**Kick-off: dual-arm desktop robot kit for teaching by demonstration**

University labs and training centres want to teach robots by showing them. An operator moves two arms by hand, two working arms with grippers copy them, and a camera records the scene. Students build, use and repair the kit themselves, with hand tools and few kinds of spare part. We plan 50 kits a year.

**Work**
- Pick and place parts of up to 0.2 kg and 40 mm across, from the desk, out to 350 mm ahead of each arm's vertical axis. A part is held for a few seconds at a time.
- With an empty gripper, each working joint follows at 120°/s or more.
- Joint angles are recorded to 0.1°, without homing after power-up.
- Sessions last two hours, in a dry room at 15 to 30 °C.

**Camera**
- The lens is at least 450 mm above the desk, and the host can aim it at any pick point.

**Size and mass**
- Parked, each pair of arms fits within 500 mm of desk width, and nothing stands above 600 mm.
- The kit weighs no more than 7 kg without its supplies.

**Rough handling**
- A 50 N pull on a hand-guided arm's grip, slanting down and back, with the arm parked.
- A 30 N sideways knock on the camera, at lens height.

**What it connects to**
- A host computer, by USB-C, does all the computing.
- The working arms and the camera's motion run on 12 V desk supplies.
- Ordinary desk clamps hold it; nobody drills the desk.
- One switch at the operator's hand cuts the power to every motor.

Materials, processes and suppliers are open.

## Design

**What 0.2 kg at arm's length asks of a small joint**

The lift axis stands 183 mm above the desk and 30 mm ahead of the vertical axis. To touch the desk 350 mm out, the arm must span √(320² + 183²) = 369 mm. I make it 410 mm: 116 from lift to elbow, 135 to the wrist and 159 to the gripping point.

Stretched level, the payload puts 0.2 × 9.81 × 0.41 = 0.80 N m on the lift joint. I allow 0.45 kg for links, servos and leads, centred 0.26 m out, which adds 1.15 N m. The lift joint therefore needs 1.95 N m, and the elbow about 1.2 N m.

**One servo as motor, gearbox, bearing and encoder**

Belts from motors in the base would lighten the arm, but they must cross the moving joints and be tensioned by students. I put a bus servo, the STS3215, in every joint and bolt the next link straight to its horns. Its absolute encoder reads 360/4096 = 0.088°.

The 7.4 V servo with 1:345 gears stalls at 1.91 N m, under the 1.95 needed. The 12 V type stalls at 2.94 N m, gives 0.98 N m without pause and runs at 270°/s. It drives all working axes:

- Pan carries no weight on a level desk, only friction and acceleration.
- Lift and elbow need 1.95 and 1.2 N m. Both are above the continuous rating and below stall.
- Wrist flex needs 0.2 × 9.81 × 0.159 = 0.31 N m, plus about 0.12 for the hand.
- Wrist roll carries only a small offset load.
- The jaw needs 2 N / (2 × 0.3 friction) = 3.3 N at 80 mm, or 0.26 N m.
- Head tilt needs about 0.1 kg × 9.81 × 0.046 m = 0.05 N m.

The hand-guided arms only measure while someone teaches. They use 7.4 V servos with lower gears, for less drag: 1:191 at pan and elbow, 1:147 from the wrist outward. Their lift joint keeps 1:345, because it carries the whole arm with the motor off.

**Two pairs, two bases**

Four separate stands would let the spacing change between sessions, and recorded moves would no longer fit. Each pair therefore shares a base, with the vertical axes 284 mm apart. With a 120 mm cup round each shoulder, a pair is 404 mm wide. The 128 mm camera housing fits between the cups, with 18 mm to spare on each side.

Solid bases would weigh about 2.9 kg each and use up most of the 7 kg. They are shells with 3 mm walls, a 5 mm floor and an 8 mm deck.

**A camera that sees both hands**

A camera on each wrist sees its own hand and little of the other. I put one camera on a lattice mast, with the lens 525 mm above the desk. Its pan and tilt joints repeat the arm's pan column and shoulder. It tilts 85° down and pans 90° each way.

**Forks, sleeves and the roll stop**

Pan, lift, elbow, wrist flex and the gripper's jaw each turn in a fork over two horns, 37 mm across their faces. A single horn would leave all the tipping load to the servo's own bearings. A cradle on each fork cheek stops on the horn's rim and centres it.

The lift and wrist-flex servos sit by their tails between two cheeks, and a sleeve closes the cheeks round them. Wrist roll has room for one horn only. A lug and a tab meet there at 160.2°, just past the 160° working range, so the lead can't wind up. The hand-guided arms have their output horns on the left, so their handed links are mirror images.

**Thirty printed shapes**

The most frequent shape is needed 250 times a year, and there are thirty shapes. That is too few of each for moulds. Filament printing in PLA suits the volume, and a lab can reprint a broken link. It shapes the parts:

- Upper arms, forearms and wrists lie so that bending runs along the layers.
- Many counterbores that print level have teardrop roofs.
- The arm base, pan seat, upper arm and wrist have pockets 25.0 mm wide, with 0.15 mm crush ribs that close on the 24.7 mm servo.
- The 390 mm base is longer than a common 250 mm printer bed, so it is two halves over an inner splice.

**Leads, fuses and power plugs**

The servos' sockets bear 3 A, and lift and elbow at stall draw 2 × 2.7 = 5.4 A. One chain per arm would overload its first plug. Each arm has two branches, pan–lift and elbow–wrist–jaw, each behind a 3 A time-lag fuse on the arm's bus adapter. The head hangs on a third branch of one adapter.

Leads run outside the links, in clips, with free loops at the joints. Those to lift and elbow rise through the arm base. The 12 V plug has a 2.1 mm bore and doesn't go over the 2.5 mm pin of a 7.4 V arm's jack.

Bought parts include 26 servos with their horns, 26 bus leads, the camera module, connectors, inserts and screws. The adapter is a small FR4 board under a cover behind each arm.

**Building and reaching it again**

1. Join the base halves over the splice and melt in the inserts.
2. Build each pan joint aside, with its column on its back, add the adapter on its plate and thread the arm's leads.
3. Bolt the arm base down. Fit the lift servo, cup and cover.
4. Add upper arm, forearm and hand, with their servos already in. At each fork the idler horn goes on last, and the fork traps it.
5. Add housing, mast and head to the working pair, thread the head's leads, clamp both units down and calibrate.

Flutes in the cup let a straight key reach the rear foot bolts later.

**The brief, line by line**

The model that follows doesn't yet have the lift springs and the further joint stops named below, and the figures here are without them. Its release waits for them.

- Payload of 0.2 kg: met for lifting, 1.95 of 2.94 N m at full stretch. It is no holding load; I estimate about a minute there.
- Reach of 350 mm at the desk: met, √(410² − 183²) + 30 = 397 mm.
- Parts 40 mm across: the tips open about 135 mm. Grip on smooth parts, between slanted fingers, is to be tested.
- 120°/s empty: met, 270 × (1 − 1.15/2.94) = 164°/s at the lift joint, stretched level. With the payload it falls to about 90°/s.
- Angles to 0.1° without homing: met, 0.088°.
- Two-hour sessions: missed. The servos cut off at 55 °C, close to where PLA softens, and a stretched arm loads its lift joint above the continuous rating even when empty, with 1.15 N m against 0.98. A spring across each working arm's lift joint must carry 0.8 N m at full stretch, which leaves the servo 1.15 − 0.8 = 0.35 N m. Its pull on a folded arm has to be worked out, and a full session then tested.
- Lens height: met, 525 mm with the camera level. At the full 85° of tilt the lens's front, 46 mm above the tilt axis and 27 mm ahead of it, sinks to 479 + 46 × cos 85° − 27 × sin 85° = 456 mm. A housing 25 mm lower would leave 431 mm there, so its top stands 143 mm above the desk.
- Aim: met. The farthest pick point lies about 51° down, the nearest under 80°.
- Width of 500 mm: met, about 415 mm over the lead loops.
- Height of 600 mm: met, 548 mm with the camera tilted.
- Mass of 7 kg: met by estimate, 5.3 kg. The first kit is to be weighed.
- 50 N on a grip: to be tested. With the joints blocked, the handle's tenon sees 50 × 30 / (14.4 × 8²/6) = 10 MPa and the forearm's cheeks about 9, against some 40 along the layers. The roll servo's bearings take 50 × 0.068 = 3.4 N m on one horn. Wrist flex sees 50 × 0.129 = 6.5 N m, eight times its servo's stall torque, so its gears give way and the arm follows the pull. Bearings, gears and the 2.4 mm wall outside the tenon need the test.
- 30 N on the camera: met in the mast. At its waist 30 × 0.30 = 9 N m puts about 1.6 MPa on the corner posts, against some 20 across the layers of a mast printed upright. Each foot screw in tension takes about 53 N, where an M3 insert holds several hundred. The bearings of the head's servos are to be tested.
- USB-C and 12 V: met, with an 8 A jack on each adapter. Lift and elbow at stall, with wrist, jaw and head holding, draw 7 A.
- Desk clamps: met, through a window 51 by 30 mm in the rear wall of each half.
- One switch: met by a switched mains strip that all supplies share. There are no brakes, so gear friction alone holds an arm after that; to be tested with the payload. An arm that friction can't hold may sink onto a hand; at full stretch, less than 2 × 1.95 / 0.41 = 9.5 N under the gripper lifts it off again, against weight and friction together.
- Repair with hand tools: met. Links and servos are screwed together, and one servo type serves the working arms and head; the hand-guided arms add three.
- 50 kits a year: suits printing; not costed.

Joint limits other than the roll stop live in the controller, which also keeps a folded arm off its cup and the arms off each other. That keeps the links simple, but it doesn't hold the hand-guided arms, whose motors are off in teaching: a hand can push a joint past its range and strain its leads. This stays open; before release, those arms need stops at their other joints too.

design.py (build123d, millimetres) builds the pieces and their assembly, and ends with product, the parts list, where each made piece names the folder of its shop programs. Its other words: bodies: what moves as one, the first standing still; joins: how the copies of a body hold; joints: a tree, each at 0 in the pose drawn; stops: copies that meet at the end of a range; cables: drawn only; order: each copy with the way it comes from, and how far; show: about six seconds of the product at work; stands: false if it is held, hung or bolted down; mounted: what a wall, door or bench holds; yearly: how many are made in a year; spec: the ratings, loads, sizes and flows of such a product; drives: what moves each axis; tools: tool points with their payload. Part 1 of 3:

FILE: design.py
import math
from collections import defaultdict

from build123d import *


# Printed fits and screw holes
SNUG = 0.05                     # a side, round a servo; the printer is set to it with a gauge
PUSH = 0.2                      # a side, between printed pieces
LEAD_IN, DIAMOND_TIP = 0.6, 0.7
M2_CLEAR, M2_PILOT, M2_HEAD, M2_FLOOR = 2.4, 1.5, 4.2, 2
M25_CLEAR, M25_SINK = 2.8, 5.8
M3_CLEAR, M3_PILOT, M3_HEAD, M3_FLOOR, M3_INSERT = 3.2, 2.3, 6, 3, 4
M3_COARSE, M3_COARSE_HEAD = 3.6, 6.5      # ISO 273 coarse and DIN 974, where frame screws stand far apart in two printed pieces
M4_CLEAR, M4_HEAD, M4_INSERT = 4.5, 8.4, 5

# Feetech STS3215 servo: origin on its axis at half height, output toward +z, nose toward +x
SERVO_W, SERVO_NOSE, SERVO_TAIL, SERVO_CORNER = 24.7, 10.1, 35.1, 3
SERVO_FACE, SERVO_STEP, SERVO_STEP_X = 16, 14.5, -5.5
RIDGE_TOP, RIDGE_W, RIDGE_X = 17.5, 9, {1: (-34, -12), -1: (-34, -19)}
SERVO_SEAMS = (5, -6.5)
SCREW_Y, SCREW_NEAR, SCREW_FAR = 10.25, -8.3, {1: -29, -1: -32.75}
SPLINE_D, SPLINE_ROOT, SPLINE_TEETH, SPLINE_Z = 5.9, 5.4, 25, (11.3, 15)      # 25T servo spline
SHAFT_END, SHAFT_COLLAR = 3, (8, 4, 7)      # collar: across, from, to
IDLER_D, IDLER_END, IDLER_FLOAT = 6, 18.2, 0.3      # the idler floats on its boss, and so takes up a fork's tolerance
HORN_D, HORN_T, HORN_FACE, HORN_HUB, HORN_CIRCLE, HORN_SEAT = 19.2, 3, 18.5, 9, 14, 16
HORN_HOLES = [(HORN_CIRCLE / 2 * math.cos(a), HORN_CIRCLE / 2 * math.sin(a)) for a in map(math.radians, (45, 135, 225, 315))]
# Each fork cheek has a cradle that stops on the horn's rim and centres it: radius, arc, and section as (out, high)
CRADLE_R, CRADLE_ARC, CRADLE = HORN_D / 2 + 0.1, 100, [(0, 0), (0, 1.5), (0.9, 1.5), (2.2, 0)]
# Molex 5264 plug, three poles at 2.5
PLUG_W, PLUG_T, PLUG_H, PLUG_KEY, PLUG_PITCH, PLUG_GRIP = 9.4, 3.9, 7.8, 0.5, 2.5, 0.02
SOCKET_X, SOCKET_Y, SOCKET_FLOOR = -15, 5.1, -10.5
POCKET_W, POCKET_H, POCKET_END = SERVO_W / 2 + SNUG, SERVO_FACE + SNUG, SERVO_TAIL + 2 * SNUG
GROOVE_W, GROOVE_H = RIDGE_W / 2 + 0.2, RIDGE_TOP + 0.2
CRUSH_H, CRUSH_R, CRUSH_PITCH = 0.15, 2, 27      # crush ribs on a pocket's side walls: height, radius, apart
RIBBED_W = SERVO_W / 2 + CRUSH_H

# Axes. Each link has x forward, y to the left and z up when the arm is folded level.
PAN_HORN = 62
LIFT_AT = (30.4, 0, 117)
ELBOW_AT = (-112.6, 0, 28)
FLEX_AT = (134.9, 0, 5.2)
ROLL_AT = (61.1, 0, 0)
JAW_AT = (23.4, -20.2, 0)
TOOL_POINT = (98, 7.9, 0)
PAN_SERVO = Plane((0, 0, PAN_HORN - HORN_FACE), x_dir=(1, 0, 0), z_dir=(0, 0, 1))
LIFT_SERVO = Plane(LIFT_AT, x_dir=(0, 0, 1), z_dir=(0, -1, 0))
ELBOW_SERVO = Plane(ELBOW_AT, x_dir=(0, 0, 1), z_dir=(0, -1, 0))
FLEX_SERVO = Plane(FLEX_AT, x_dir=(1, 0, 0), z_dir=(0, -1, 0))
ROLL_SERVO = Plane((ROLL_AT[0] - HORN_FACE, 0, 0), x_dir=(0, -1, 0), z_dir=(1, 0, 0))
JAW_SERVO = Plane(JAW_AT, x_dir=(0, -1, 0), z_dir=(0, 0, 1))

# Arm base
FOOT_T, FOOT_REAR, FOOT_EDGE = 15, -62, 1.5
FOOT = [(FOOT_REAR, 50), (-38, 50), (-21, 55.5), (-13, 54.5), (25, 30), (26, 23), (2, 12), (-20, 12)]
FOOT_BOLTS = [(x, s * y) for x, y in ((18, 27.8), (-51.8, 31.75)) for s in (1, -1)]
FOOT_BOLT_SEAT = 7.6
FOOT_EYES = [(-55, s * 43.5) for s in (1, -1)]
RIB_H, RIB_W = 2.4, 2
RIBS = [(9.5, 18, 37), (-6, 14, 47), (-21, 14, 50), (-40, 14, 43)]      # x, from y, to y
DIAMOND, DIAMOND_FIRST, DIAMOND_STEP = (8, 5), (9, 33.5), (8.6, 5.2)
DIAMOND_ROWS = [(0, 4), (0, 4), (-1, 4), (0, 4), (2, 3)]
COLUMN_TOP, COLUMN_W, COLUMN_LEDGE = 72, 17.5, 34
COLUMN_ROOF = [(-14.2, 2), (-17.5, 7.5), (-24, 13), (-33, COLUMN_W), (FOOT_REAR, COLUMN_W)]
COLUMN_WALLS = [(-26, 14), *COLUMN_ROOF[3:]]
COLUMN_FLOOR = [(-20, 11), (-26, 14), (-33, COLUMN_W), (FOOT_REAR, COLUMN_W)]
COLUMN_PLINTH = [(-33, COLUMN_W), (-38, 20.5), (FOOT_REAR, 20.5)]
COLUMN_HOLE = (-49, 13)         # x, across; the leads to the lift and elbow servos rise in it
TUNNEL = (7, 2, 11)             # half width, from z, to z; for the leads from the board
HOLDER_SCREW = (-48, 45)        # x, z

# Base motor holder, board plate, board cover
HOLDER_W, HOLDER_REAR, HOLDER_BAND, HOLDER_RISE = 22, -68, 55, -36
HOLDER = [(13, 15.3), (HOLDER_RISE, HOLDER_W), (HOLDER_REAR, HOLDER_W)]
HOLDER_ROOM = [(SERVO_NOSE + PUSH, POCKET_W + SNUG), (-22.8, POCKET_W + SNUG), (-33, COLUMN_W + PUSH), (FOOT_REAR - PUSH, COLUMN_W + PUSH)]
HOLDER_CLIP = (-26, 20.6, 44.5)
DOVETAIL_Z, DOVETAIL_NECK, DOVETAIL_DEEP, DOVETAIL_LAND, DOVETAIL_STOP = 53, 6, 3.2, 0.8, -19
PLATE_T, PLATE_W, PLATE_Z = 4, 23.4, (34.4, 72.4)
BOARD_L, BOARD_W, BOARD_T, BOARD_CORNER, BOARD_HOLE, BOARD_Z = 42, 33, 1.6, 2, 2.7, DOVETAIL_Z
BOARD_HOLES = [(i * 18.5, j * 14) for i in (1, -1) for j in (1, -1)]
SPACER_L, SPACER_AF, SPACER_SUNK = 6, 5, 1.4
BOARD_X = HOLDER_REAR - PLATE_T + SPACER_SUNK - SPACER_L
BOARD_PLANE = Plane((BOARD_X, 0, BOARD_Z), x_dir=(0, -1, 0), z_dir=(-1, 0, 0))
PLATE_FRONT, PLATE_SCREW_SUNK = Plane((HOLDER_REAR, 0, BOARD_Z), x_dir=(0, 1, 0), z_dir=(1, 0, 0)), 0.1
JACK_AT, USB_AT, HEADERS_AT = (-9, -BOARD_W / 2), (7.5, -BOARD_W / 2), [(-14.9, 5.9), (-5.75, 12), (5.75, 12)]      # on the board
JACK_SIZE, USB_SIZE, HEADER_SIZE = (9, 13, 9), (8.94, 7.3, 3.26), (10.8, 5.6, 5.9)
HEADER_FLOOR, HEAD_HEADER, ARM_HEADERS = 0.6, 0, (1, 2)
JACK_SLOTS = [(0, 12, 3, 0), (0, 6, 2.3, 0), (4.5, 5, 2.5, 90), (-4.5, 5, 2.5, 90)]      # its four legs: x, y from the mouth, length, turn
JACK_PEG = (3, 1.6)             # its locating peg: y from the mouth, across
JACK_AXIS, FOLLOWER_PIN, LEADER_PIN = 5, 2, 2.5      # the 12 V plug, 5.5 x 2.1, doesn't go over a leader's thicker pin
COVER_W, COVER_REAR, COVER_Z, COVER_WALL = 25.6, -95, (34, 82), 2
COVER_SCREWS, COVER_SEAT, COVER_BOSS = [(19.5, 77), (-19.5, 77)], -76, 8.6

# Shoulder cup
CUP_R, CUP_WALL, CUP_Z = 60, 3, (15.5, 87)
CUP_NOTCH = (-24, 25)           # over the foot: from x, to z
CUP_LAND, CUP_PAD = (-48, 76), (-51.5, 28)      # the cup rests on the column and takes the cover's screws
CUP_SCREWS, CUP_PILOT = [(-57, 10), (-57, -10)], 8
CUP_FLUTES = FOOT_BOLTS[2:]     # the wall steps round the rear foot bolts, so that a straight key reaches them

# Shoulder and the sleeves that hold servos 2 and 4
FORK_R, FORK_UNDER, FORK_OVER = 12, 15.7, 73.5
POST_FRONT, POST_W, POST_CHAMFER = 46, 23, 9
SHOULDER_FORK = [(0, FORK_R), (14, FORK_R), (36, POST_W), (POST_FRONT, POST_W)]
SHOULDER_POST = [(25, 5), (40, POST_W), (POST_FRONT, POST_W)]
SHOULDER_GUSSET = 6
FORK_WAIST = [(5.8, 12.4), (11.2, 7), (17.5, 7), (26, 18.5)]      # the lower fork passes the pan servo's plugs and wires here
TILT_CLIP = (29, 13, 8)         # x, y, length; under the head's fork, it carries the tilt lead round with the head
SPIGOT_W, SPIGOT_H, SPIGOT_END = 13.8, 20, -19      # the cheeks are wider than the servo, for an edge round its screws
SLEEVE_X, SLEEVE_CORNER = (-43.5, -16), 4.5
SHOULDER_SLEEVE, WRIST_SLEEVE = (17, 26.5), (16, 26)      # half sizes, across and along the servo's axis
SLEEVE_NOTCH = (-20, 11)
SLEEVE_DIAMOND = (5, 4.4)
SHOULDER_VENTS = [(6.5 * i, 7.5 * j) for i in (-1, 0, 1) for j in range(-2, 3)]
WRIST_VENTS = [(6.5 * i, 10 * j) for i in (-1, 1) for j in (-1.5, -0.5, 0.5, 1.5)] + [(0, 10 * j) for j in (-1, 0, 1)]
SHOULDER_CLIP, WRIST_HOLDER_CLIP = (-25, -21), -29
CLIP = [(0.7, 2.2), (0.7, 3.8), (4.2, 3.8), (5.6, 2.2), (5.6, -1), (3, -1), (3, 2.2)]

# Upper arm and forearm: sections as (x, half width, top, lean)
BEAM_H, BEAM_W, BEAM_BEVEL = 12, 31.7, (2.5, 4.5)
UPPER_ARM = [(0, BEAM_W, BEAM_H, 0), (-62, BEAM_W, BEAM_H, 0.65), (-80, 25, BEAM_H, 0.65), (-128, 25, BEAM_H, 0)]
UPPER_CROTCH, UPPER_WINDOW, UPPER_TAIL_BEVEL = (-32, 28), (-96.5, 21, 12), 2.5
FOREARM_END = FLEX_AT[0] + SLEEVE_X[0]
FOREARM = [(0, BEAM_W, BEAM_H, 0), (41, BEAM_W, BEAM_H, 0), (51, 25, BEAM_H, 0), (85, 24, BEAM_H, 0), (FOREARM_END, 24, FLEX_AT[2] + SERVO_W / 2, 0)]
FOREARM_CROTCH, FOREARM_WINDOW = (22, 22), (88, 25, 8)
FOREARM_SCOOP = [(4, 19, 15), (14, 27, 22)]      # z, half length, half width
FOREARM_SEAM, FOREARM_HOLES = (60, 0.8, 0.4), [(64, s * y) for y in (12, 18) for s in (1, -1)]      # seam: x, width, depth

# Wrist
WRIST_X, WRIST_Y, WRIST_H, WRIST_CHEEK, WRIST_EDGE = (22, 62), (-14.5, 37), 16, 28.5, 1.5      # the cheeks' thickness puts the horn faces on whole layers
WRIST_GUSSET_X, WRIST_GUSSET_R, WRIST_BLEND, WRIST_BORE = 41, 25, 8, 21.4
WRIST_EYE, WRIST_EYE_D, WRIST_EYE_SLIT = (15.5, -7.5), 5, 2      # for a lead, in the left cheek
WRIST_WINDOW = (11.5, HORN_FACE - 0.1, -11)
WRIST_VENTS_UNDER, WRIST_DIAMOND = [(35, 25), (49, 25)], (10, 14)
WRIST_CLIP, WRIST_HOLES = (42, -6), [(33, 17), (50, 17)]
# Roll stop: a lug on the wrist meets a tab behind the gripper or tool body, half a turn from it at rest
ROLL_LIMIT, LEADER_ROLL_REST, STOP_ANGLE, STOP_GAP = 160, 90, 73, 0.5      # the lug's angle is taken from +y toward +z
LUG_X, LUG_R, LUG_ARC = 55, (14, 19.5), 22
TAB_R, TAB_ARC = (14, 21.5), 2 * (180 - ROLL_LIMIT) - LUG_ARC - 0.4

# Gripper body, moving jaw
TOOL_BOSS, TOOL_PLATE, TOOL_TIP, TOOL_END, TOOL_H = 20, 4.6, -28.5, 38, 24
TOOL_COLLAR = 24                # across; the boss widens outside the wrist, for a wall round the horn screws' heads
TOOL_CHEEK = [(11, -13), (TOOL_END, -1.5)]
GRIPPER_BACK = [(15, TOOL_H), (21, 20), (35.2, 18)]
LEADER_BACK = [(22, TOOL_H), (28, 20)]
TOOL_FACET = (30, 2.5, 11)      # on the front corner of each cheek: from x, depth, to y
TOOL_GUIDE = (-12, 4, 31)       # cable guide: from y, to y, height
GRIPPER_EYE, CAMERA_HOLES = (JAW_AT[0], 10), [(23.4, 3), (22.4, -3.2)]      # the holes take an optional wrist camera
FINGER = [(TOOL_END - 2.5, 15.4, 34.8, 14.5), (44, 12, 34.8, 14), (84, 7.9, 21, 7.3), (98, 7.9, 16, 5), (104.4, 7.9, 11.5, 3.5)]      # x, from y, to y, half height
FINGER_STEPS = [(TOOL_END, 15.9), (45, 15.9), (45, 13.9), (65, 13.9), (65, 11.9), (84, 11.9), (84, 9.9), (93, 9.9)]
FINGER_HOLES = [(51, 27.5), (60, 24.2), (69, 21), (78, 17.6), (87, 14.4)]
FINGER_BACK_HOLES, GRIPPER_PIN_HOLE = [(46.5 + 9 * k, 0) for k in range(6)], (35, 0)
JAW_R, JAW_BRIDGE = 10, (16.5, 22.5)
JAW = [(JAW_BRIDGE[1], -7.5, 8, 11), (58, -6.5, 13, 7), (77, 4.5, 13, 4.5), (82, 8.5, 13, 3.5)]
JAW_STEPS = [(JAW_BRIDGE[1], 6), (56, 6), (56, 8.6), (68, 8.6), (68, 12.8), (83, 11.7)]
JAW_HOLES = [(29, -3.5), (38, -3.2), (47, -2.9), (56, -2.6)]
JAW_FACE_HOLES = [(33.5 + 9 * k, 0) for k in range(3)]
PAD_HOLE, BLIND_HOLE = 2, 3     # across, deep

# Leader handle and trigger
HANDLE = [(TOOL_END, 10), (TOOL_END, 34), (42, 35), (48, 39), (54, 58), (59, 77), (72, 81), (90, 66), (91, 54), (80, 31), (63, 12)]
HANDLE_T, HANDLE_BEVEL, GRIP_AT = 24, 4, (68, 42, 0)
TENON, TENON_SCREW = (8, 17.6, 25.6, 7.2), 29      # from x, from y, to y, half height
RING_AT, RING_OUT, RING_IN, RING_Z = (37.5, 4), (36, 25), (27, 17), (-6.5, 6.5)
TRIGGER_BAR_END = -13

# Shared base, in two halves: x along it from the middle, the arms face -y
ARM_PITCH, BASE_H, BASE_FRONT, BASE_REAR = 284, 66, -28, 68
BASE = [(0, BASE_FRONT), (166, BASE_FRONT), (195, 1), (195, 40), (167, BASE_REAR), (0, BASE_REAR)]
BASE_WALL, BASE_FLOOR, BASE_DECK = 3, 5, 8
BASE_WEB = (20, 2)              # y, thickness; its ends stop the splice
TIE_SLOTS, TIE_SLOT = [(ARM_PITCH / 2 + s * 5, 47) for s in (1, -1)], (2, 5)      # for a cable tie round the supply and USB leads
CLAMP_WINDOW = [(104, BASE_FLOOR), (140, BASE_FLOOR), (155, 20), (140, 35), (104, 35)]      # for a desk clamp
SEAM_NOTCH = (50, 6, 8)         # z, half width, half height
SPLICE_L, SPLICE_WALL, SPLICE_FLOOR = 60, 3, 8
SPLICE_HEADROOM = 0.5           # under the deck, so that the splice seats on the floor alone
SPLICE_SCREWS, SPLICE_SEAT = [(18, -8), (18, 48)], 2.6
HOUSING_SCREWS = [(69.5, -16), (69.5, 27)]      # both bases have these holes

# Centre housing, mast and head
HOUSING_W, HOUSING_TOP, HOUSING_REAR, HOUSING_WALL, HOUSING_BEVEL = 64, 143, 170, 6, 7
HOUSING_FLANGE = (75, 45, 4)    # to x, to y, thickness
HOUSING_KEY = (3, 4)            # long, deep; under each side wall, in a notch of the base's rear edge
HOUSING_SILL, HOUSING_ARCH = 85, (15, 10)
HOUSING_EYE = [(0, 72), (52, 10), (42, -6)]
HOUSING_REAR_EYE = [(0, 160), (26, 134), (26, 104)]      # under the mast, for the leads
HOUSING_WINDOWS = [[(-16, 131), (-16, 80), (30, 131)], [(4, 76), (48, 129), (92, 76)], [(68, 131), (108, 80), (148, 131)]]
PANEL_AT, PANEL_HOLE = (146, 82), 12      # camera's USB socket
MAST = [(HOUSING_TOP, 40, 75, 170), (163, 32, 81, 162), (190, 26.5, 88, 154), (225, 24, 95, 151), (270, 25.5, 100, 153), (315, 28.5, 103, 158), (370, 33, 104, 170)]      # z, half width, front, rear
MAST_WALL, MAST_POST, MAST_BAR, MAST_BRACE, MAST_RUNG, MAST_CAP = 7, 8.5, 5.5, 3.5, 4, 6
MAST_RUNGS, MAST_MIDDLE, MAST_SLOT, MAST_CORNER = [152, 193, 247, 311, 364], 125, 12, 1.2
MAST_EYE = [(92, 161), (112, 161), (122, 173), (112, 185), (99, 173)]
MAST_MOUTH = (14, 126)           # in the cap, for the bus lead: half width, to y
MAST_FOOT, MAST_ARCH = (33, 57, 9), (28, 155)      # foot: from x, to x, height; arch: half width, top
MAST_SCREWS = [(s * 52, y) for s in (1, -1) for y in (86, 158)]
HEAD_AT = (0, 104, 362)
SEAT_X, SEAT_W = (-28, FOOT_REAR), 33      # its front edge stays behind the sweep of the head's fork
SEAT_SCREWS = [(x, s * 28) for x in (-33, -56) for s in (1, -1)]
SEAT_POCKET = (-51.5, -47.5, 9.5, 13.5, 1.2)      # in each side: from x, to x, from z, to z, depth
PEG_D, PEG_H, MAST_PEGS, SEAT_PEGS = 5, 2.6, [(47, 122), (-47, 122)], [(-42, 28), (-42, -28)]      # they locate mast and seat
PEG_FLOAT = 1                   # the second peg's hole is a slot, so much longer than wide
FRAME_SCREW_FLOOR = 4
CASE_X, CASE_W, CASE_Z, CASE_WALL, LID_T = (-1, FORK_R), 27, (20, 68), 2.5, 4
LENS_Z, LENS_BARREL, LENS_RING = 46, (17.6, 20), (15, 27)      # across, to x
CAMERA_BOARD, CAMERA_X, CAMERA_ROOM = 32, (2.4, 4), 36      # 32 mm camera module, holes on a 28 square
CAMERA_SCREWS = [(i * 14, LENS_Z + j * 14) for i in (1, -1) for j in (1, -1)]
LENS_LOCK = (14.5, 2, 1.6)      # the focus locking screw: x, across, proud of the barrel
# Molex PicoBlade, four poles at 1.25: a side-entry header on the back of the board, open upward, and its plug
CAMERA_HEADER, CAMERA_HEADER_Z, CAMERA_PLUG, CAMERA_PLUG_Z, CAMERA_PITCH = (8, 3.4), (32, 36.2), (6.75, 2.4), (33.5, 37.5), 1.25
CAMERA_PLUG_X = CAMERA_X[0] - CAMERA_HEADER[1] / 2
LID_SCREWS, LID_EYE = [(i * 22.5, z) for i in (1, -1) for z in (25, 63)], (50, 11)      # the eye passes the camera lead's plug
LID_FLOOR, GROMMET_FLANGE, CAMERA_LEAD_D = 2, (14, 1.5), 3      # the grommet grips the lead

# Where the units stand, and their pose: pan, lift, elbow, wrist flex, wrist roll, jaw
FOLLOWER_AT, LEADER_AT = Pos(0, 0, 0), Pos(-378, -225, 0)
POSE = {"right follower": (-1, -3.5, 2.5, 62, 0, 11), "left follower": (9, -4, 2.5, 55, 8, 11),
        "right leader": (-3, -2, 2.5, 48, 2, 11), "left leader": (7, -4, 2.5, 56, 2, 11)}
RANGE = [(-110, 110), (-10, 190), (-191.5, 2.5), (-95, 95), (-ROLL_LIMIT, ROLL_LIMIT), (-98.5, 11.5)]      # calibration sets the jaw's end to where the tips meet
LIFT_RAISED, ELBOW_RAISED, ELBOW_STRETCHED = 90, -90, -190      # a folded arm lifts its hand off the cup before the other axes run
HEAD_POSE, HEAD_RANGE = (0, 0), [(-90, 90), (-45, 85)]      # pan and tilt

ADD, CUT, ON_FOOT = Mode.ADD, Mode.SUBTRACT, (Align.CENTER, Align.CENTER, Align.MIN)
UP, DOWN, FORWARD, BACK, LEFT, RIGHT = (0, 0, 1), (0, 0, -1), (1, 0, 0), (-1, 0, 0), (0, 1, 0), (0, -1, 0)


# ---------------------------------------------------------------- features

def both(half):
    """An outline from its half on the side of +v."""
    return [*half, *((u, -v) for u, v in reversed(half) if v)]


def slab(outline, z0, z1, on=Plane.XY, mode=ADD, corner=0):
    """An outline on a plane, extruded from z0 to z1 along the plane's normal."""
    with BuildSketch(on.offset(z0)) as face:
        with BuildLine():
            Polyline(*outline, close=True)
        make_face()
        if corner:
            fillet(face.vertices(), corner)
    return extrude(face.sketch, z1 - z0, dir=on.z_dir, mode=mode)


def block(x0, x1, y0, y1, z0, z1, on=Plane.XY, mode=ADD, corner=0):
    return slab([(x0, y0), (x1, y0), (x1, y1), (x0, y1)], z0, z1, on, mode, corner)


def rounds(spots, d, z0, z1, on=Plane.XY, mode=CUT, roof=None):
    """Holes or bosses; a hole that lies level on the printer has a teardrop toward roof."""
    with BuildSketch(on.offset(z0)) as face:
        with Locations(*spots):
            Circle(d / 2)
            if roof:
                turn = math.degrees(math.atan2(Vector(roof).dot(on.y_dir), Vector(roof).dot(on.x_dir)))
                Rectangle(d / 2, d / 2, rotation=turn - 45, align=Align.MIN)
    return extrude(face.sketch, z1 - z0, dir=on.z_dir, mode=mode)


def oval(at, a, b, z0, z1, on=Plane.XY, mode=CUT):
    with BuildSketch(on.offset(z0)) as face:
        with Locations(at):
            Ellipse(a, b)
    return extrude(face.sketch, z1 - z0, dir=on.z_dir, mode=mode)


def diamonds(spots, size, z0, z1, on=Plane.XY):
    a, b = size[0] / 2, size[1] / 2
    with BuildSketch(on.offset(z0)) as face:
        with Locations(*spots):
            Polygon((a, 0), (0, b), (-a, 0), (0, -b), align=None)
        fillet(face.vertices(), DIAMOND_TIP)
    extrude(face.sketch, z1 - z0, dir=on.z_dir, mode=CUT)


def ruled(sections, mode=ADD):
    """A faceted solid through flat outlines of equally many corners."""
    return loft([Face(Wire.make_polygon(corners)) for corners in sections], ruled=True, mode=mode)


def mouth(x0, x1, y0, y1, z, inward, on=Plane.XY):
    """The lead-in chamfer of a square pocket that opens at z."""
    ruled([[on.from_local_coords((x, y, z + inward * depth)) for x, y in ((x0 - e, y0 - e), (x1 + e, y0 - e), (x1 + e, y1 + e), (x0 - e, y1 + e))]
           for e, depth in ((LEAD_IN + 0.1, -0.1), (-0.1, LEAD_IN + 0.1))], CUT)


def sector(middle, arc, radii, x0, x1):
    """A piece of a ring about the x axis; its middle is an angle from +y toward +z."""
    with BuildSketch(Plane.XY.rotated((middle - arc / 2, 0, 0))) as section:
        with Locations((x0, radii[0])):
            Rectangle(x1 - x0, radii[1] - radii[0], align=Align.MIN)
    revolve(section.sketch, Axis.X, arc)


def pegs(spots, z, on=Plane.XY):
    with Locations(on.offset(z)):
        with Locations(*spots):
            Cylinder(PEG_D / 2, PEG_H - LEAD_IN, align=ON_FOOT)
        with Locations(*((x, y, PEG_H - LEAD_IN) for x, y in spots)):
            Cone(PEG_D / 2, PEG_D / 2 - LEAD_IN, LEAD_IN, align=ON_FOOT)


def peg_holes(spots, z, roof=None):
    """A round hole for the first peg, and for the second a slot along the line between them; a roof stands square to that line."""
    d, deep = PEG_D + 2 * PUSH, PEG_H + 2 * PUSH
    first, second = (Vector(x, y, z) for x, y in spots)
    rounds(spots[:1], d, z, z + deep, roof=roof)
    along = Vector(roof).cross(Vector(UP)) if roof else second - first
    with BuildSketch(Plane(second, x_dir=along, z_dir=UP)) as slot:
        SlotCenterToCenter(PEG_FLOAT, d)
        if roof:
            eaves = d / 2 * math.sin(math.pi / 4)
            with Locations((0, eaves)):
                Trapezoid(PEG_FLOAT + 2 * eaves, eaves, 45, align=(Align.CENTER, Align.MIN))
    extrude(slot.sketch, deep, dir=UP, mode=CUT)


def across(servo):
    """The plane square to a servo's length: u is its width, v its axis."""
    return Plane(servo.origin, x_dir=servo.y_dir, z_dir=servo.x_dir)


def ribbed_room(servo, x0, x1):
    """The side walls stand off the servo, and two crush ribs on each close the room to the case's width."""
    with BuildSketch(across(servo).offset(x0)) as section:
        Rectangle(2 * RIBBED_W, 2 * POCKET_H)
        with GridLocations(SERVO_W + 2 * CRUSH_R, CRUSH_PITCH, 2, 2):
            Circle(CRUSH_R, mode=CUT)
    extrude(section.sketch, x1 - x0, dir=servo.x_dir, mode=CUT)


def servo_pocket(servo, to=SERVO_NOSE + 20, ribbed=False):
    """Room for a servo that slides in tail first, with grooves for its ridges."""
    if ribbed:
        ribbed_room(servo, -POCKET_END, to)
    else:
        block(-POCKET_END, to, -POCKET_W, POCKET_W, -POCKET_H, POCKET_H, servo, CUT)
    block(-POCKET_END, to, -GROOVE_W, GROOVE_W, -GROOVE_H, GROOVE_H, servo, CUT)


def case_screws(side):
    return [(SCREW_FAR[side], SCREW_Y), (SCREW_FAR[side], -SCREW_Y)]


def servo_screw_holes(servo, sides=(1, -1), reach=30, roof=None):
    seat = SERVO_FACE + M2_FLOOR
    for side in sides:
        rounds(case_screws(side), M2_CLEAR, side * SERVO_FACE, side * seat, servo)
        rounds(case_screws(side), M2_HEAD, side * seat, side * reach, servo, roof=roof)


def horn_screw_holes(horn, sides=(1, -1), reach=35, roof=None):
    """Four M3 on the horn's 14 mm circle, and a key hole over the output shaft."""
    seat = HORN_FACE + M3_FLOOR
    for side in sides:
        rounds(HORN_HOLES, M3_CLEAR, side * HORN_FACE, side * seat, horn)
        rounds(HORN_HOLES, M3_HEAD, side * seat, side * reach, horn, roof=roof)
    rounds([(0, 0)], M3_CLEAR, HORN_FACE, reach, horn)


def fork_seats(horn, r, end, sides=(1, -1)):
    """Chamfers the inner edges of a fork's round ends, which point toward end, and puts a cradle behind each horn."""
    radial = horn.z_dir.cross(Vector(end))
    cradle_start = Vector(end).rotate(Axis((0, 0, 0), horn.z_dir), 180 - CRADLE_ARC / 2)
    for side in sides:
        wedge = ((r - LEAD_IN - 0.1, HORN_FACE - 0.1), (r + 0.1, HORN_FACE - 0.1), (r + 0.1, HORN_FACE + LEAD_IN + 0.1))
        revolve(Face(Wire.make_polygon([horn.origin + radial * a + horn.z_dir * side * b for a, b in wedge])), Axis(horn.origin, -horn.z_dir), 180, mode=CUT)
        lip = [horn.origin + cradle_start * (CRADLE_R + out) + horn.z_dir * side * (HORN_FACE - high) for out, high in CRADLE]
        revolve(Face(Wire.make_polygon(lip)), Axis(horn.origin, horn.z_dir), CRADLE_ARC)


def cable_clip(at, along, out, length):
    """Two hooks that face each other over a lead."""
    plane = Plane(at, x_dir=Vector(out).cross(Vector(along)), z_dir=along)
    for s in (1, -1):
        slab([(s * u, v) for u, v in CLIP], -length / 2, length / 2, plane)


def beam_section(x, w, top, lean):
    dy, dz = BEAM_BEVEL
    half = [(w - dy, -BEAM_H), (w, dz - BEAM_H), (w, top - dz), (w - dy, top)]
    return [(x + lean * z, y, z) for y, z in [*half, *((-y, z) for y, z in reversed(half))]]


def forked_beam(rows, crotch):
    """A bevelled beam whose round end is a fork over two horns."""
    way = math.copysign(1, rows[-1][0])
    ruled([beam_section(*row) for row in rows])
    dy, dz = BEAM_BEVEL
    hub = [(0, -BEAM_W, 0), (0, -BEAM_W, BEAM_H - dz), (0, dy - BEAM_W, BEAM_H), (0, BEAM_W - dy, BEAM_H), (0, BEAM_W, BEAM_H - dz), (0, BEAM_W, 0)]
    revolve(Face(Wire.make_polygon(hub)), Axis((0, 0, 0), (0, -way, 0)), 180)
    x, depth = crotch
    with BuildSketch(Plane.XY.offset(-20)) as gap:
        with BuildLine():
            Polyline((x, HORN_FACE), (-way * 20, HORN_FACE), (-way * 20, -HORN_FACE), (x, -HORN_FACE))
            Bezier((x, -HORN_FACE), (x + way * depth * 4 / 3, -HORN_FACE * 0.6), (x + way * depth * 4 / 3, HORN_FACE * 0.6), (x, HORN_FACE))
        make_face()
    extrude(gap.sketch, 40, dir=UP, mode=CUT)
    fork_seats(Plane.XZ, BEAM_H, (-way, 0, 0))
    horn_screw_holes(Plane.XZ, roof=UP)


def arch_window(x, length, half_width, way):
    """A window through a beam, square at x and round toward the fork."""
    with BuildSketch(Plane.XY.offset(-20)) as window:
        with Locations((x, 0)):
            Ellipse(length, half_width)
            Rectangle(length, 2 * half_width + 2, align=(Align.MIN if way > 0 else Align.MAX, Align.CENTER), mode=Mode.INTERSECT)
    extrude(window.sketch, 40, dir=UP, mode=CUT)


def spigot_outline(play=0.0):
    inner = POCKET_H - 3 * play
    quarter = [(SERVO_W / 2 + play, inner), (SPIGOT_W + play, inner), (SPIGOT_W + play, SPIGOT_H + play)]
    half = [*quarter, *((-u, v) for u, v in reversed(quarter))]
    return both(half)


def servo_spigot(servo):
    """The two cheeks that take a servo's tail inside a sleeve."""
    slab(spigot_outline(), SLEEVE_X[0], SPIGOT_END, across(servo))
    servo_pocket(servo, SPIGOT_END)
    for side in (1, -1):
        rounds(case_screws(side), M2_CLEAR, side * SERVO_FACE, side * SPIGOT_H, servo)
    mouth(-SPIGOT_W - 1, SPIGOT_W + 1, -POCKET_H, POCKET_H, SPIGOT_END, -1, across(servo))


def mirrored(piece):
    with BuildPart() as other_hand:
        add(mirror(piece, Plane.XZ, mode=Mode.PRIVATE))
    return other_hand.part


# ---------------------------------------------------------------- printed arm pieces

def pan_column():
    """The upright that holds a pan servo by its tail."""
    floor, roof = PAN_SERVO.origin.Z - POCKET_H, PAN_SERVO.origin.Z + POCKET_H
    slab(both(COLUMN_FLOOR), FOOT_T, floor)
    slab(both(COLUMN_WALLS), floor, roof)
    slab(both(COLUMN_ROOF), roof, COLUMN_TOP)
    slab(both(COLUMN_PLINTH), FOOT_T, COLUMN_LEDGE)
    servo_pocket(PAN_SERVO, ribbed=True)
    mouth(-POCKET_W, POCKET_W, 1 - POCKET_H, POCKET_H - 1, COLUMN_WALLS[0][0], -1, across(PAN_SERVO))
    mouth(-COLUMN_W, COLUMN_W, -POCKET_H, 0, COLUMN_FLOOR[0][0], -1, across(PAN_SERVO))
    nose, root = COLUMN_ROOF[0][0], COLUMN_ROOF[1][0]
    slab([(root - 1, roof), (nose, roof), (nose, roof + 2 * LEAD_IN)], -COLUMN_W, COLUMN_W, Plane.XZ, CUT)
    servo_screw_holes(PAN_SERVO, reach=50, roof=FORWARD)
    rounds([(COLUMN_HOLE[0], 0)], COLUMN_HOLE[1], -RIB_H, COLUMN_TOP, roof=FORWARD)
    for side in (1, -1):
        rounds([HOLDER_SCREW], M2_PILOT, side * (COLUMN_W - 6), side * COLUMN_W, Plane.XZ)


def rib_section(x, play=0.0):
    return [(x + RIB_W / 2 + play, 0), (x + RIB_W / 2 + play, -RIB_H - play), (x - RIB_W / 2 - play, -RIB_H - play), (x - RIB_W / 2 - RIB_H - 2 * play, 0)]


def make_arm_base():
    with BuildPart() as base:
        slab(both(FOOT), 0, FOOT_T, corner=2.5)
        chamfer(base.faces().sort_by(Axis.Z)[-1].edges(), FOOT_EDGE)
        block(FOOT_REAR, COLUMN_FLOOR[0][0], -COLUMN_FLOOR[0][1], COLUMN_FLOOR[0][1], FOOT_T - FOOT_EDGE, FOOT_T)
        slab(both(COLUMN_PLINTH), FOOT_T - FOOT_EDGE, FOOT_T)
        (x0, y0), (dx, dy) = DIAMOND_FIRST, DIAMOND_STEP
        diamonds([(x0 - (i + j) * dx, s * (y0 + (i - j) * dy)) for j, row in enumerate(DIAMOND_ROWS) for i in range(*row) for s in (1, -1)], DIAMOND, 2, FOOT_T)
        for x, y_from, y_to in RIBS:
            for s in (1, -1):
                slab(rib_section(x), s * y_from, s * y_to, Plane.XZ)
        pan_column()
        block(-TUNNEL[0], TUNNEL[0], *TUNNEL[1:], FOOT_REAR, FOOT[-1][0], Plane.YZ, CUT, corner=2)
        rounds(CUP_SCREWS, M3_PILOT, COLUMN_TOP - CUP_PILOT, COLUMN_TOP)
        rounds(FOOT_BOLTS + FOOT_EYES, M4_CLEAR, -RIB_H, FOOT_T)
        rounds(FOOT_BOLTS, M4_HEAD, FOOT_BOLT_SEAT, FOOT_T)
    return base.part


def make_base_motor_holder():
    with BuildPart() as holder:
        slab(both(HOLDER), COLUMN_LEDGE, HOLDER_BAND)
        fillet(holder.edges().filter_by(Axis.Z).group_by(Axis.X)[-1], 5)
        block(HOLDER_REAR, HOLDER_RISE, -HOLDER_W, HOLDER_W, HOLDER_BAND, COLUMN_TOP)
        chamfer(holder.edges().filter_by(Axis.X).group_by(Axis.Z)[-1], 1.5)
        slab(both(HOLDER_ROOM), COLUMN_LEDGE, COLUMN_TOP, mode=CUT)
        chamfer(holder.faces().sort_by(Axis.Z)[0].inner_wires()[0].edges(), LEAD_IN)
        slab(dovetail(PUSH), -HOLDER_W, -DOVETAIL_STOP, Plane.XZ, CUT)
        ruled([[(x, HOLDER_W - depth, z) for x, z in dovetail(PUSH + LEAD_IN - depth)] for depth in (0, LEAD_IN)], CUT)
        for side in (1, -1):
            rounds([HOLDER_SCREW], M2_CLEAR, side * COLUMN_W, side * HOLDER_W, Plane.XZ)
            rounds([HOLDER_SCREW], M2_HEAD, side * (COLUMN_W + M2_FLOOR), side * HOLDER_W, Plane.XZ, roof=UP)
        (x0, y0), (x1, y1) = HOLDER[:2]
        cable_clip(HOLDER_CLIP, UP, Vector(y1 - y0, x0 - x1, 0).normalized(), 10)
    return holder.part


def dovetail(play):
    neck, flank, lip = DOVETAIL_NECK + play, DOVETAIL_DEEP - 2 * DOVETAIL_LAND, DOVETAIL_LAND - play * math.tan(math.pi / 8)
    half = [(0, neck), (lip, neck), (lip + flank, neck + flank), (DOVETAIL_DEEP + play, neck + flank)]
    return [(HOLDER_REAR + x, DOVETAIL_Z + z) for x, z in both(half)]


def make_board_plate():
    with BuildPart() as plate:
        block(-PLATE_W, PLATE_W, *PLATE_Z, HOLDER_REAR - PLATE_T, HOLDER_REAR, Plane.YZ, corner=2)
        slab(dovetail(0), -HOLDER_W + 0.5, -DOVETAIL_STOP, Plane.XZ)
        with BuildSketch(BOARD_PLANE):
            with Locations(*BOARD_HOLES):
                RegularPolygon(SPACER_AF / 2 + PUSH, 6, major_radius=False)
        extrude(amount=-SPACER_L, mode=CUT)
        chamfer([edge for rim in plate.faces().sort_by(Axis.X)[0].inner_wires() for edge in rim.edges()], LEAD_IN / 2)
        with Locations(PLATE_FRONT):
            with Locations(*BOARD_HOLES):
                CounterSinkHole(M25_CLEAR / 2, M25_SINK / 2, PLATE_T, 90)
    return plate.part


def make_board_cover():
    """Open below, where the supply plug, the USB plug and the bus leads come in; its sides keep the plate in its dovetail."""
    low, high = COVER_Z
    with BuildPart() as cover:
        block(-COVER_W, COVER_W, low, high, COVER_REAR, HOLDER_REAR, Plane.YZ, corner=0.9)
        chamfer(cover.faces().sort_by(Axis.X)[0].edges(), 0.6)
        room = (COVER_WALL - COVER_W, COVER_W - COVER_WALL, low - 1, high - COVER_WALL)
        block(*room, COVER_REAR + COVER_WALL, HOLDER_REAR, Plane.YZ, CUT)
        mouth(*room, HOLDER_REAR, -1, Plane.YZ)
        for y, z in COVER_SCREWS:
            block(y - COVER_BOSS / 2, y + COVER_BOSS / 2, z - COVER_BOSS / 2, high - COVER_WALL + LEAD_IN, COVER_REAR + COVER_WALL, HOLDER_REAR, Plane.YZ)
        rounds(COVER_SCREWS, M3_CLEAR, COVER_REAR, HOLDER_REAR, Plane.YZ)
        rounds(COVER_SCREWS, M3_HEAD, COVER_REAR, COVER_SEAT, Plane.YZ)
    return cover.part


def make_cup():
    low, high = CUP_Z
    with BuildPart() as cup:
        rounds([(0, 0)], 2 * CUP_R, low, high, mode=ADD)
        fillet(cup.edges().filter_by(GeomType.CIRCLE).sort_by(Axis.Z)[0], CUP_WALL / 2)
        chamfer(cup.faces().sort_by(Axis.Z)[-1].edges(), 0.8)
        with BuildSketch(Plane.XY.offset(low)) as room:
            Circle(CUP_R - CUP_WALL)
            with Locations(*CUP_FLUTES):
                Circle(M4_HEAD / 2 + CUP_WALL, mode=CUT)
        extrude(amount=CUP_LAND[1] - low, mode=CUT)
        with BuildSketch(Plane.XY.offset(CUP_LAND[1])):
            add(room.sketch_local)
            with Locations((CUP_LAND[0], 0)):
                Rectangle(CUP_R, 2 * CUP_R, align=(Align.MAX, Align.CENTER), mode=CUT)
        extrude(amount=high, mode=CUT)
        block(HOLDER_REAR, CUP_PAD[0], -CUP_PAD[1], CUP_PAD[1], low, high)
        rounds(CUP_FLUTES, M4_HEAD, low, high)
        block(HOLDER_REAR, CUP_NOTCH[0], -CUP_R, CUP_R, low, CUP_NOTCH[1], mode=CUT)
        block(HOLDER_REAR, CUP_LAND[0], -HOLDER_W - PUSH, HOLDER_W + PUSH, low, COLUMN_TOP, mode=CUT)
        mouth(HOLDER_REAR, CUP_LAND[0], -HOLDER_W - PUSH, HOLDER_W + PUSH, CUP_NOTCH[1], 1)
        rounds(COVER_SCREWS, M3_PILOT, HOLDER_REAR, HOLDER_REAR + 11, Plane.YZ)
        rounds(CUP_SCREWS, M3_CLEAR, COLUMN_TOP, high)
        rounds(CUP_SCREWS, M3_HEAD, COLUMN_TOP + M3_FLOOR, high)
    return cup.part


def make_shoulder():
    under = PAN_HORN - 2 * HORN_FACE
    with BuildPart() as shoulder:
        for low, high in ((FORK_UNDER, under), (PAN_HORN, FORK_OVER)):
            slab(both(SHOULDER_FORK), low, high)
            rounds([(0, 0)], 2 * FORK_R, low, high, mode=ADD)
        for s in (1, -1):
            slab([(x, s * y) for x, y in FORK_WAIST], FORK_UNDER, under, mode=CUT)
        slab(both(SHOULDER_POST), under, PAN_HORN)
        x, w = SHOULDER_POST[0]
        slab([(x, under), (x - SHOULDER_GUSSET, under), (x, under + SHOULDER_GUSSET)], -w, w, Plane.XZ)
        chamfer(shoulder.faces().sort_by(Axis.X)[-1].edges().sort_by(Axis.Z)[0], POST_CHAMFER)
        chamfer([e for e in shoulder.faces().sort_by(Axis.X)[-1].edges().filter_by(Axis.Z)], 2)
        fork_seats(PAN_SERVO, FORK_R, BACK)
        servo_spigot(LIFT_SERVO)
        horn_screw_holes(PAN_SERVO, reach=FORK_OVER - PAN_SERVO.origin.Z, roof=BACK)
    return shoulder.part


def make_head_shoulder():
    x, y, length = TILT_CLIP
    plain = make_shoulder()
    with BuildPart() as shoulder:
        add(plain)
        cable_clip((x, y, FORK_UNDER), LEFT, DOWN, length)
    return shoulder.part


def sleeve(w, h, vents):
    """A perforated sleeve in its servo's own frame; it is keyed by the heads of the servo's screws."""
    rear, front = SLEEVE_X
    block(-w, w, -h, h, rear, front, Plane.YZ, corner=SLEEVE_CORNER)
    chamfer(faces().filter_by(Axis.X).edges(), 0.8)
    slab(spigot_outline(SNUG * 2), rear, front, Plane.YZ, CUT)
    mouth(-POCKET_W, POCKET_W, -SPIGOT_H, SPIGOT_H, rear, 1, Plane.YZ)
    block(SLEEVE_NOTCH[0], front, -SLEEVE_NOTCH[1], SLEEVE_NOTCH[1], -h, 0, mode=CUT)
    for side in (1, -1):
        rounds(case_screws(side), M2_HEAD, side * SERVO_FACE, side * h)
    diamonds([((rear + front) / 2 + x, z) for x, z in vents], SLEEVE_DIAMOND, -w, w, Plane.XZ)


def make_shoulder_holder():
    with BuildPart() as holder:
        w, h = SHOULDER_SLEEVE
        sleeve(w, h, SHOULDER_VENTS)
        cable_clip((SHOULDER_CLIP[0], w, SHOULDER_CLIP[1]), UP, LEFT, 8)
    return holder.part


def make_wrist_holder():
    with BuildPart() as holder:
        w, h = WRIST_SLEEVE
        sleeve(w, h, WRIST_VENTS)
        cable_clip((WRIST_HOLDER_CLIP, 0, -h), FORWARD, DOWN, 8)
    return holder.part


def make_upper_arm():
    tail = UPPER_ARM[-1][0]
    with BuildPart() as arm:
        forked_beam(UPPER_ARM, UPPER_CROTCH)
        slab([(tail, BEAM_H), (tail + UPPER_TAIL_BEVEL, BEAM_H), (tail, BEAM_H - UPPER_TAIL_BEVEL)], -BEAM_W, BEAM_W, Plane.XZ, CUT)
        arch_window(*UPPER_WINDOW, 1)
        servo_pocket(ELBOW_SERVO, ribbed=True)
        mouth(ELBOW_AT[0] - RIBBED_W + LEAD_IN, ELBOW_AT[0] + POCKET_W, -POCKET_H, POCKET_H, BEAM_H, -1)
        block(SLEEVE_NOTCH[0], 0, -SLEEVE_NOTCH[1], SLEEVE_NOTCH[1], -BEAM_W, 0, ELBOW_SERVO, CUT)
        servo_screw_holes(ELBOW_SERVO, roof=UP)
        cable_clip((-27, BEAM_W, 0), FORWARD, LEFT, 13)
    return arm.part


def make_forearm():
    with BuildPart() as arm:
        forked_beam(FOREARM, FOREARM_CROTCH)
        for z, a, b in FOREARM_SCOOP:
            with BuildSketch(Plane.XY.offset(z)):
                with Locations((FOREARM_CROTCH[0] + 2, 0)):
                    Ellipse(a, b)
        loft(mode=CUT)
        arch_window(*FOREARM_WINDOW, -1)
        x, width, depth = FOREARM_SEAM
        block(x - width / 2, x + width / 2, -BEAM_W, BEAM_W, BEAM_H - depth, BEAM_H, mode=CUT)
        rounds(FOREARM_HOLES, PAD_HOLE, BEAM_H - BLIND_HOLE, BEAM_H)
        servo_spigot(FLEX_SERVO)
        cable_clip((21, BEAM_W, 0), FORWARD, LEFT, 12)
    return arm.part

def make_wrist():
    (rear, front), (right, left) = WRIST_X, WRIST_Y
    with BuildPart() as wrist:
        block(rear, front, -WRIST_H, WRIST_H, -left, -right, Plane.XZ)
        chamfer(wrist.edges().filter_by(Axis.Y), WRIST_EDGE)
        ruled([[(rear, y, -h), (x, y, -h), (x, y, h), (rear, y, h)] for x, y, h in ((front - WRIST_EDGE, right, WRIST_H - WRIST_EDGE), (WRIST_GUSSET_X, -WRIST_CHEEK, FORK_R))])
        fillet(wrist.edges().group_by(Axis.Y)[0].sort_by(Axis.X)[-1], WRIST_GUSSET_R)
        for side in (1, -1):
            with BuildSketch(Plane.XZ.offset(side * HORN_FACE)) as cheek:
                Circle(FORK_R)
                Rectangle(rear, 2 * FORK_R, align=(Align.MIN, Align.CENTER))
            extrude(cheek.sketch, side * (WRIST_CHEEK - HORN_FACE))
        chamfer([e for e in wrist.edges().filter_by_position(Axis.X, -FORK_R, WRIST_GUSSET_X / 2) if abs(abs(e.center().Y) - WRIST_CHEEK) < 0.01], WRIST_EDGE)
        with BuildSketch(Plane.XY.offset(WRIST_EDGE - FORK_R)) as blend:
            with Locations((rear - WRIST_BLEND, WRIST_CHEEK + WRIST_BLEND)):
                Rectangle(WRIST_BLEND, WRIST_BLEND, align=(Align.MIN, Align.MAX))
                Circle(WRIST_BLEND, mode=CUT)
        extrude(blend.sketch, 2 * (FORK_R - WRIST_EDGE), dir=UP)
        x, z = WRIST_EYE
        rounds([WRIST_EYE], WRIST_EYE_D, -left, -HORN_FACE, Plane.XZ)
        block(x - WRIST_EYE_SLIT / 2, x + WRIST_EYE_SLIT / 2, HORN_FACE, left, -FORK_R, z, mode=CUT)
        sector(STOP_ANGLE, LUG_ARC, LUG_R, LUG_X, ROLL_AT[0] + TOOL_PLATE - STOP_GAP)
        ribbed_room(ROLL_SERVO, -left, SERVO_NOSE)
        block(-left, SERVO_NOSE, -GROOVE_W, GROOVE_W, -IDLER_END - 0.2, GROOVE_H, ROLL_SERVO, CUT)
        mouth(-POCKET_W, POCKET_W, -POCKET_H, POCKET_H, -left, 1, across(ROLL_SERVO))
        rounds([(0, 0)], WRIST_BORE, SERVO_STEP, front, ROLL_SERVO)
        block(rear - 1, ROLL_SERVO.origin.X, WRIST_WINDOW[0], WRIST_WINDOW[1], WRIST_WINDOW[2], 0, mode=CUT)
        block(rear - 1, ROLL_SERVO.origin.X - POCKET_H, WRIST_WINDOW[0], WRIST_WINDOW[1], 0, WRIST_H, mode=CUT)
        servo_screw_holes(ROLL_SERVO, sides=(1,))
        horn_screw_holes(Plane.XZ, roof=UP)
        diamonds(WRIST_VENTS_UNDER, WRIST_DIAMOND, -WRIST_H, -POCKET_W)
        fork_seats(Plane.XZ, FORK_R, BACK)
        rounds(WRIST_HOLES, PAD_HOLE, POCKET_W, WRIST_H)
        cable_clip((*WRIST_CLIP, WRIST_H), FORWARD, UP, 13)
    return wrist.part


def tool_body(back, edge, rest=0):
    """Bolts to the roll horn, turned by rest, and holds servo 6 between two cheeks."""
    rear_of_servo, clear_of_wrist = JAW_AT[0] - POCKET_W, WRIST_X[1] + STOP_GAP - ROLL_AT[0]
    slab([*((y, z) for y, z in both([(TOOL_TIP, TOOL_H), *back]))], TOOL_PLATE, TOOL_END, Plane.YZ, corner=3)
    fillet(faces().filter_by(Axis.X).edges(), edge)
    slab([(rear_of_servo, TOOL_TIP), (rear_of_servo, TOOL_CHEEK[0][1]), TOOL_CHEEK[1], (TOOL_END, TOOL_TIP)], -TOOL_H, TOOL_H, mode=CUT)
    rounds([(0, 0)], TOOL_BOSS, 0, TOOL_PLATE, Plane.YZ, ADD)
    rounds([(0, 0)], TOOL_COLLAR, clear_of_wrist, TOOL_PLATE, Plane.YZ, ADD)
    sector(STOP_ANGLE + 180 + rest, TAB_ARC, TAB_R, clear_of_wrist, TOOL_PLATE)
    servo_pocket(JAW_SERVO)
    front_wall = JAW_AT[1] + SERVO_TAIL - 5
    block(JAW_AT[0], TOOL_END, TOOL_TIP, front_wall, -POCKET_H, POCKET_H, mode=CUT)
    mouth(JAW_AT[0], JAW_AT[0] + POCKET_W, 1 - POCKET_H, POCKET_H - 1, -front_wall, -1, Plane.XZ)
    start, end = (Vector(*corner) for corner in TOOL_CHEEK)
    mouth(1, (end - start).length + 1, -POCKET_H, POCKET_H, 0, -1, Plane(start, x_dir=end - start, z_dir=(end - start).cross(Vector(UP))))
    block(SLEEVE_NOTCH[0] + 1, 0, -SLEEVE_NOTCH[1], POCKET_W + 3, -TOOL_H, 0, JAW_SERVO, CUT)
    servo_screw_holes(JAW_SERVO)
    rounds(HORN_HOLES + [(0, 0)], M3_CLEAR, 0, rear_of_servo, Plane.YZ)
    rounds(HORN_HOLES, M3_HEAD, M3_FLOOR, rear_of_servo, Plane.YZ)


def taper_section(x, y0, y1, h):
    e = min(1.2, (y1 - y0) / 4)
    return [(x, y, z) for y, z in both([(y0, h), (y1 - e, h), (y1, h - e)])]


def make_gripper_body():
    with BuildPart() as body:
        tool_body(GRIPPER_BACK, 2)
        ruled([taper_section(*row) for row in FINGER])
        slab([*FINGER_STEPS, (FINGER_STEPS[-1][0], 0), (FINGER_STEPS[0][0], 0)], -TOOL_H, TOOL_H, mode=CUT)
        rounds([(GRIPPER_EYE[0], 0)], GRIPPER_EYE[1], -GRIPPER_BACK[-1][0], -JAW_AT[1] - SERVO_TAIL, Plane.XZ)
        rounds(CAMERA_HOLES, M3_CLEAR, POCKET_H, TOOL_H)
        rounds(FINGER_HOLES, PAD_HOLE, -TOOL_H, TOOL_H)
        rounds(FINGER_BACK_HOLES, PAD_HOLE, -GRIPPER_BACK[-1][0], 0, Plane.XZ)
        rounds([GRIPPER_PIN_HOLE], PAD_HOLE, -GRIPPER_BACK[-1][0], BLIND_HOLE - GRIPPER_BACK[-1][0], Plane.XZ)
        x, depth, y = TOOL_FACET
        for s in (1, -1):
            slab([(x, s * TOOL_H), (TOOL_END, s * TOOL_H), (TOOL_END, s * (TOOL_H - depth))], -y, -TOOL_CHEEK[0][1], Plane.XZ, CUT)
        y0, y1, top = TOOL_GUIDE
        block(TOOL_PLATE + 2, TOOL_PLATE + 5.5, y0, y1, TOOL_H - 1, top)
        block(TOOL_PLATE, TOOL_PLATE + 6, y0 + 3, y1 - 3, TOOL_H, top - 3, mode=CUT)
    return body.part


def jaw_cheek(side):
    """A fork cheek whose round end is sunk to the screws' seats."""
    with BuildSketch(Plane.XY.offset(side * HORN_FACE)) as cheek:
        Circle(JAW_R)
        Rectangle(JAW_BRIDGE[1], 2 * JAW_R, align=(Align.MIN, Align.CENTER))
    extrude(cheek.sketch, side * (TOOL_H - HORN_FACE))
    fork_seats(Plane.XY, JAW_R, BACK, (side,))
    block(-JAW_R, HORN_HOLES[0][0], -JAW_R, JAW_R, side * (HORN_FACE + M3_FLOOR), side * TOOL_H, mode=CUT)


def make_moving_jaw():
    with BuildPart() as jaw:
        for side in (1, -1):
            jaw_cheek(side)
        block(*JAW_BRIDGE, -JAW_R, JAW_R, -HORN_FACE, HORN_FACE)
        chamfer(jaw.faces().sort_by(Axis.X)[-1].edges(), 1)
        ruled([[(x, -y, z) for x, y, z in taper_section(x, -y1, -y0, h)] for x, y0, y1, h in JAW])
        slab([*JAW_STEPS, (JAW_STEPS[-1][0], 15), (JAW_STEPS[0][0], 15)], -TOOL_H, TOOL_H, mode=CUT)
        horn_screw_holes(Plane.XY)
        rounds(JAW_HOLES, PAD_HOLE, -TOOL_H, TOOL_H)
        rounds(JAW_FACE_HOLES, PAD_HOLE, -JAW_STEPS[0][1], BLIND_HOLE - JAW_STEPS[0][1], Plane.XZ)
    return jaw.part


def make_leader_tool_body():
    x, y0, y1, h = TENON
    with BuildPart() as body:
        tool_body(LEADER_BACK, 1, LEADER_ROLL_REST)
        block(x - 0.5, TOOL_END, y0 - PUSH, y1, -h - PUSH, h + PUSH, mode=CUT)
        mouth(y0, y1, -h, h, TOOL_END, -1, Plane.YZ)
        rounds([(TENON_SCREW, 0)], M2_CLEAR, -LEADER_BACK[-1][0], -y1, Plane.XZ)
        rounds([(TENON_SCREW, 0)], M2_HEAD, -LEADER_BACK[-1][0], -y1 - M2_FLOOR, Plane.XZ)
    return mirrored(body.part)


def make_handle():
    x, y0, y1, h = TENON
    with BuildPart() as handle:
        with BuildSketch(Plane.XY.offset(-HANDLE_T / 2)) as side:
            Polygon(*reversed(HANDLE), align=None)
            fillet(side.vertices().filter_by(lambda v: v.X > TOOL_END + 6), 9)
        extrude(amount=HANDLE_T)
        rim = handle.faces().filter_by(Axis.Z).edges().filter_by(lambda e: e.center().X > TOOL_END + 0.1)
        chamfer(rim, HANDLE_BEVEL)
        block(x, TOOL_END, y0, y1, -h, h)
        chamfer(handle.faces().sort_by(Axis.X)[0].edges(), LEAD_IN)
        rounds([(TENON_SCREW, 0)], M2_PILOT, -y1, -y1 + 5.5, Plane.XZ)
    return mirrored(handle.part)


def make_trigger():
    with BuildPart() as trigger:
        jaw_cheek(1)
        block(*JAW_BRIDGE, -JAW_R, JAW_R, TRIGGER_BAR_END, HORN_FACE)
        chamfer(trigger.faces().sort_by(Axis.X)[-1].edges(), 1)
        with BuildSketch(Plane.XY.offset(RING_Z[0])):
            with Locations(RING_AT):
                SlotOverall(*RING_OUT)
                SlotOverall(*RING_IN, mode=CUT)
        ring = extrude(amount=RING_Z[1] - RING_Z[0], mode=Mode.PRIVATE)
        add(ring.chamfer(1, None, ring.faces().filter_by(Axis.Z).edges()))
        horn_screw_holes(Plane.XY, sides=(1,))
    return mirrored(trigger.part)


# The leaders carry their output horns on the left, so their handed links are mirror images.
def make_leader_shoulder():
    return mirrored(make_shoulder())


def make_leader_shoulder_holder():
    return mirrored(make_shoulder_holder())


def make_leader_upper_arm():
    return mirrored(make_upper_arm())


def make_leader_forearm():
    return mirrored(make_forearm())


def make_leader_wrist():
    return mirrored(make_wrist())


# ---------------------------------------------------------------- shared base, housing, mast and head

def arm_place(side):
    """An arm's frame on its unit: side 1 is the robot's left."""
    return Plane((side * ARM_PITCH / 2, 0, BASE_H), x_dir=(0, -1, 0), z_dir=UP)


def base_half():
    arm = arm_place(1)
    slab(BASE, 0, BASE_H)
    w, e = BASE_WALL, BASE_WALL * math.tan(math.pi / 8)
    inside = [(x - dx, y + dy) for (x, y), (dx, dy) in zip(BASE, ((0, w), (e, w), (w, e), (w, -e), (e, -w), (0, -w)))]
    slab(inside, BASE_FLOOR, BASE_H - BASE_DECK, mode=CUT)
    mouth(BASE_FRONT + w, BASE_REAR - w, BASE_FLOOR, BASE_H - BASE_DECK, 0, 1, Plane.YZ)
    x, (y, t) = SPLICE_L / 2, BASE_WEB
    slab([(x, BASE_FLOOR), (x + 25, (BASE_FLOOR + BASE_H - BASE_DECK) / 2), (x, BASE_H - BASE_DECK), (BASE[2][0] - w, BASE_H - BASE_DECK), (BASE[2][0] - w, BASE_FLOOR)], -y - t / 2, -y + t / 2, Plane.XZ)
    slab(CLAMP_WINDOW, -BASE_REAR, w - BASE_REAR, Plane.XZ, CUT)
    for x, z in TIE_SLOTS:
        block(x - TIE_SLOT[0] / 2, x + TIE_SLOT[0] / 2, BASE_REAR - w, BASE_REAR, z - TIE_SLOT[1] / 2, z + TIE_SLOT[1] / 2, mode=CUT)
    block(HOUSING_W - HOUSING_WALL - PUSH, HOUSING_W + PUSH, BASE_REAR - HOUSING_KEY[0] - PUSH, BASE_REAR, BASE_H - HOUSING_KEY[1] - PUSH, BASE_H, mode=CUT)
    side_on = Plane(arm.origin, x_dir=arm.x_dir, z_dir=-arm.y_dir)
    for x, y_from, y_to in RIBS:
        for s in (1, -1):
            slab(rib_section(x, PUSH), s * (y_from - PUSH), s * (y_to + PUSH), side_on, CUT)
    rounds(FOOT_BOLTS, M4_INSERT, -BASE_DECK + 1, 0, arm)
    rounds(HOUSING_SCREWS, M3_INSERT, BASE_H - BASE_DECK + 2, BASE_H)
    rounds(SPLICE_SCREWS, M3_CLEAR, 0, BASE_FLOOR)
    rounds(SPLICE_SCREWS, M3_HEAD, 0, SPLICE_SEAT)


def make_left_base_half():
    with BuildPart() as half:
        base_half()
        oval((0, SEAM_NOTCH[0] - 3), *SEAM_NOTCH[1:], -BASE_FRONT - BASE_WALL, -BASE_FRONT, Plane.XZ)
        chamfer(half.faces().sort_by(Axis.X)[0].edges().filter_by(Axis.Z).group_by(Axis.Y)[0], 0.5)
    return half.part


def make_right_base_half():
    with BuildPart() as half:
        base_half()
        chamfer(half.faces().sort_by(Axis.X)[0].edges().filter_by(Axis.Z).group_by(Axis.Y)[0], 0.5)
        mirror(about=Plane.YZ, mode=Mode.REPLACE)
    return half.part
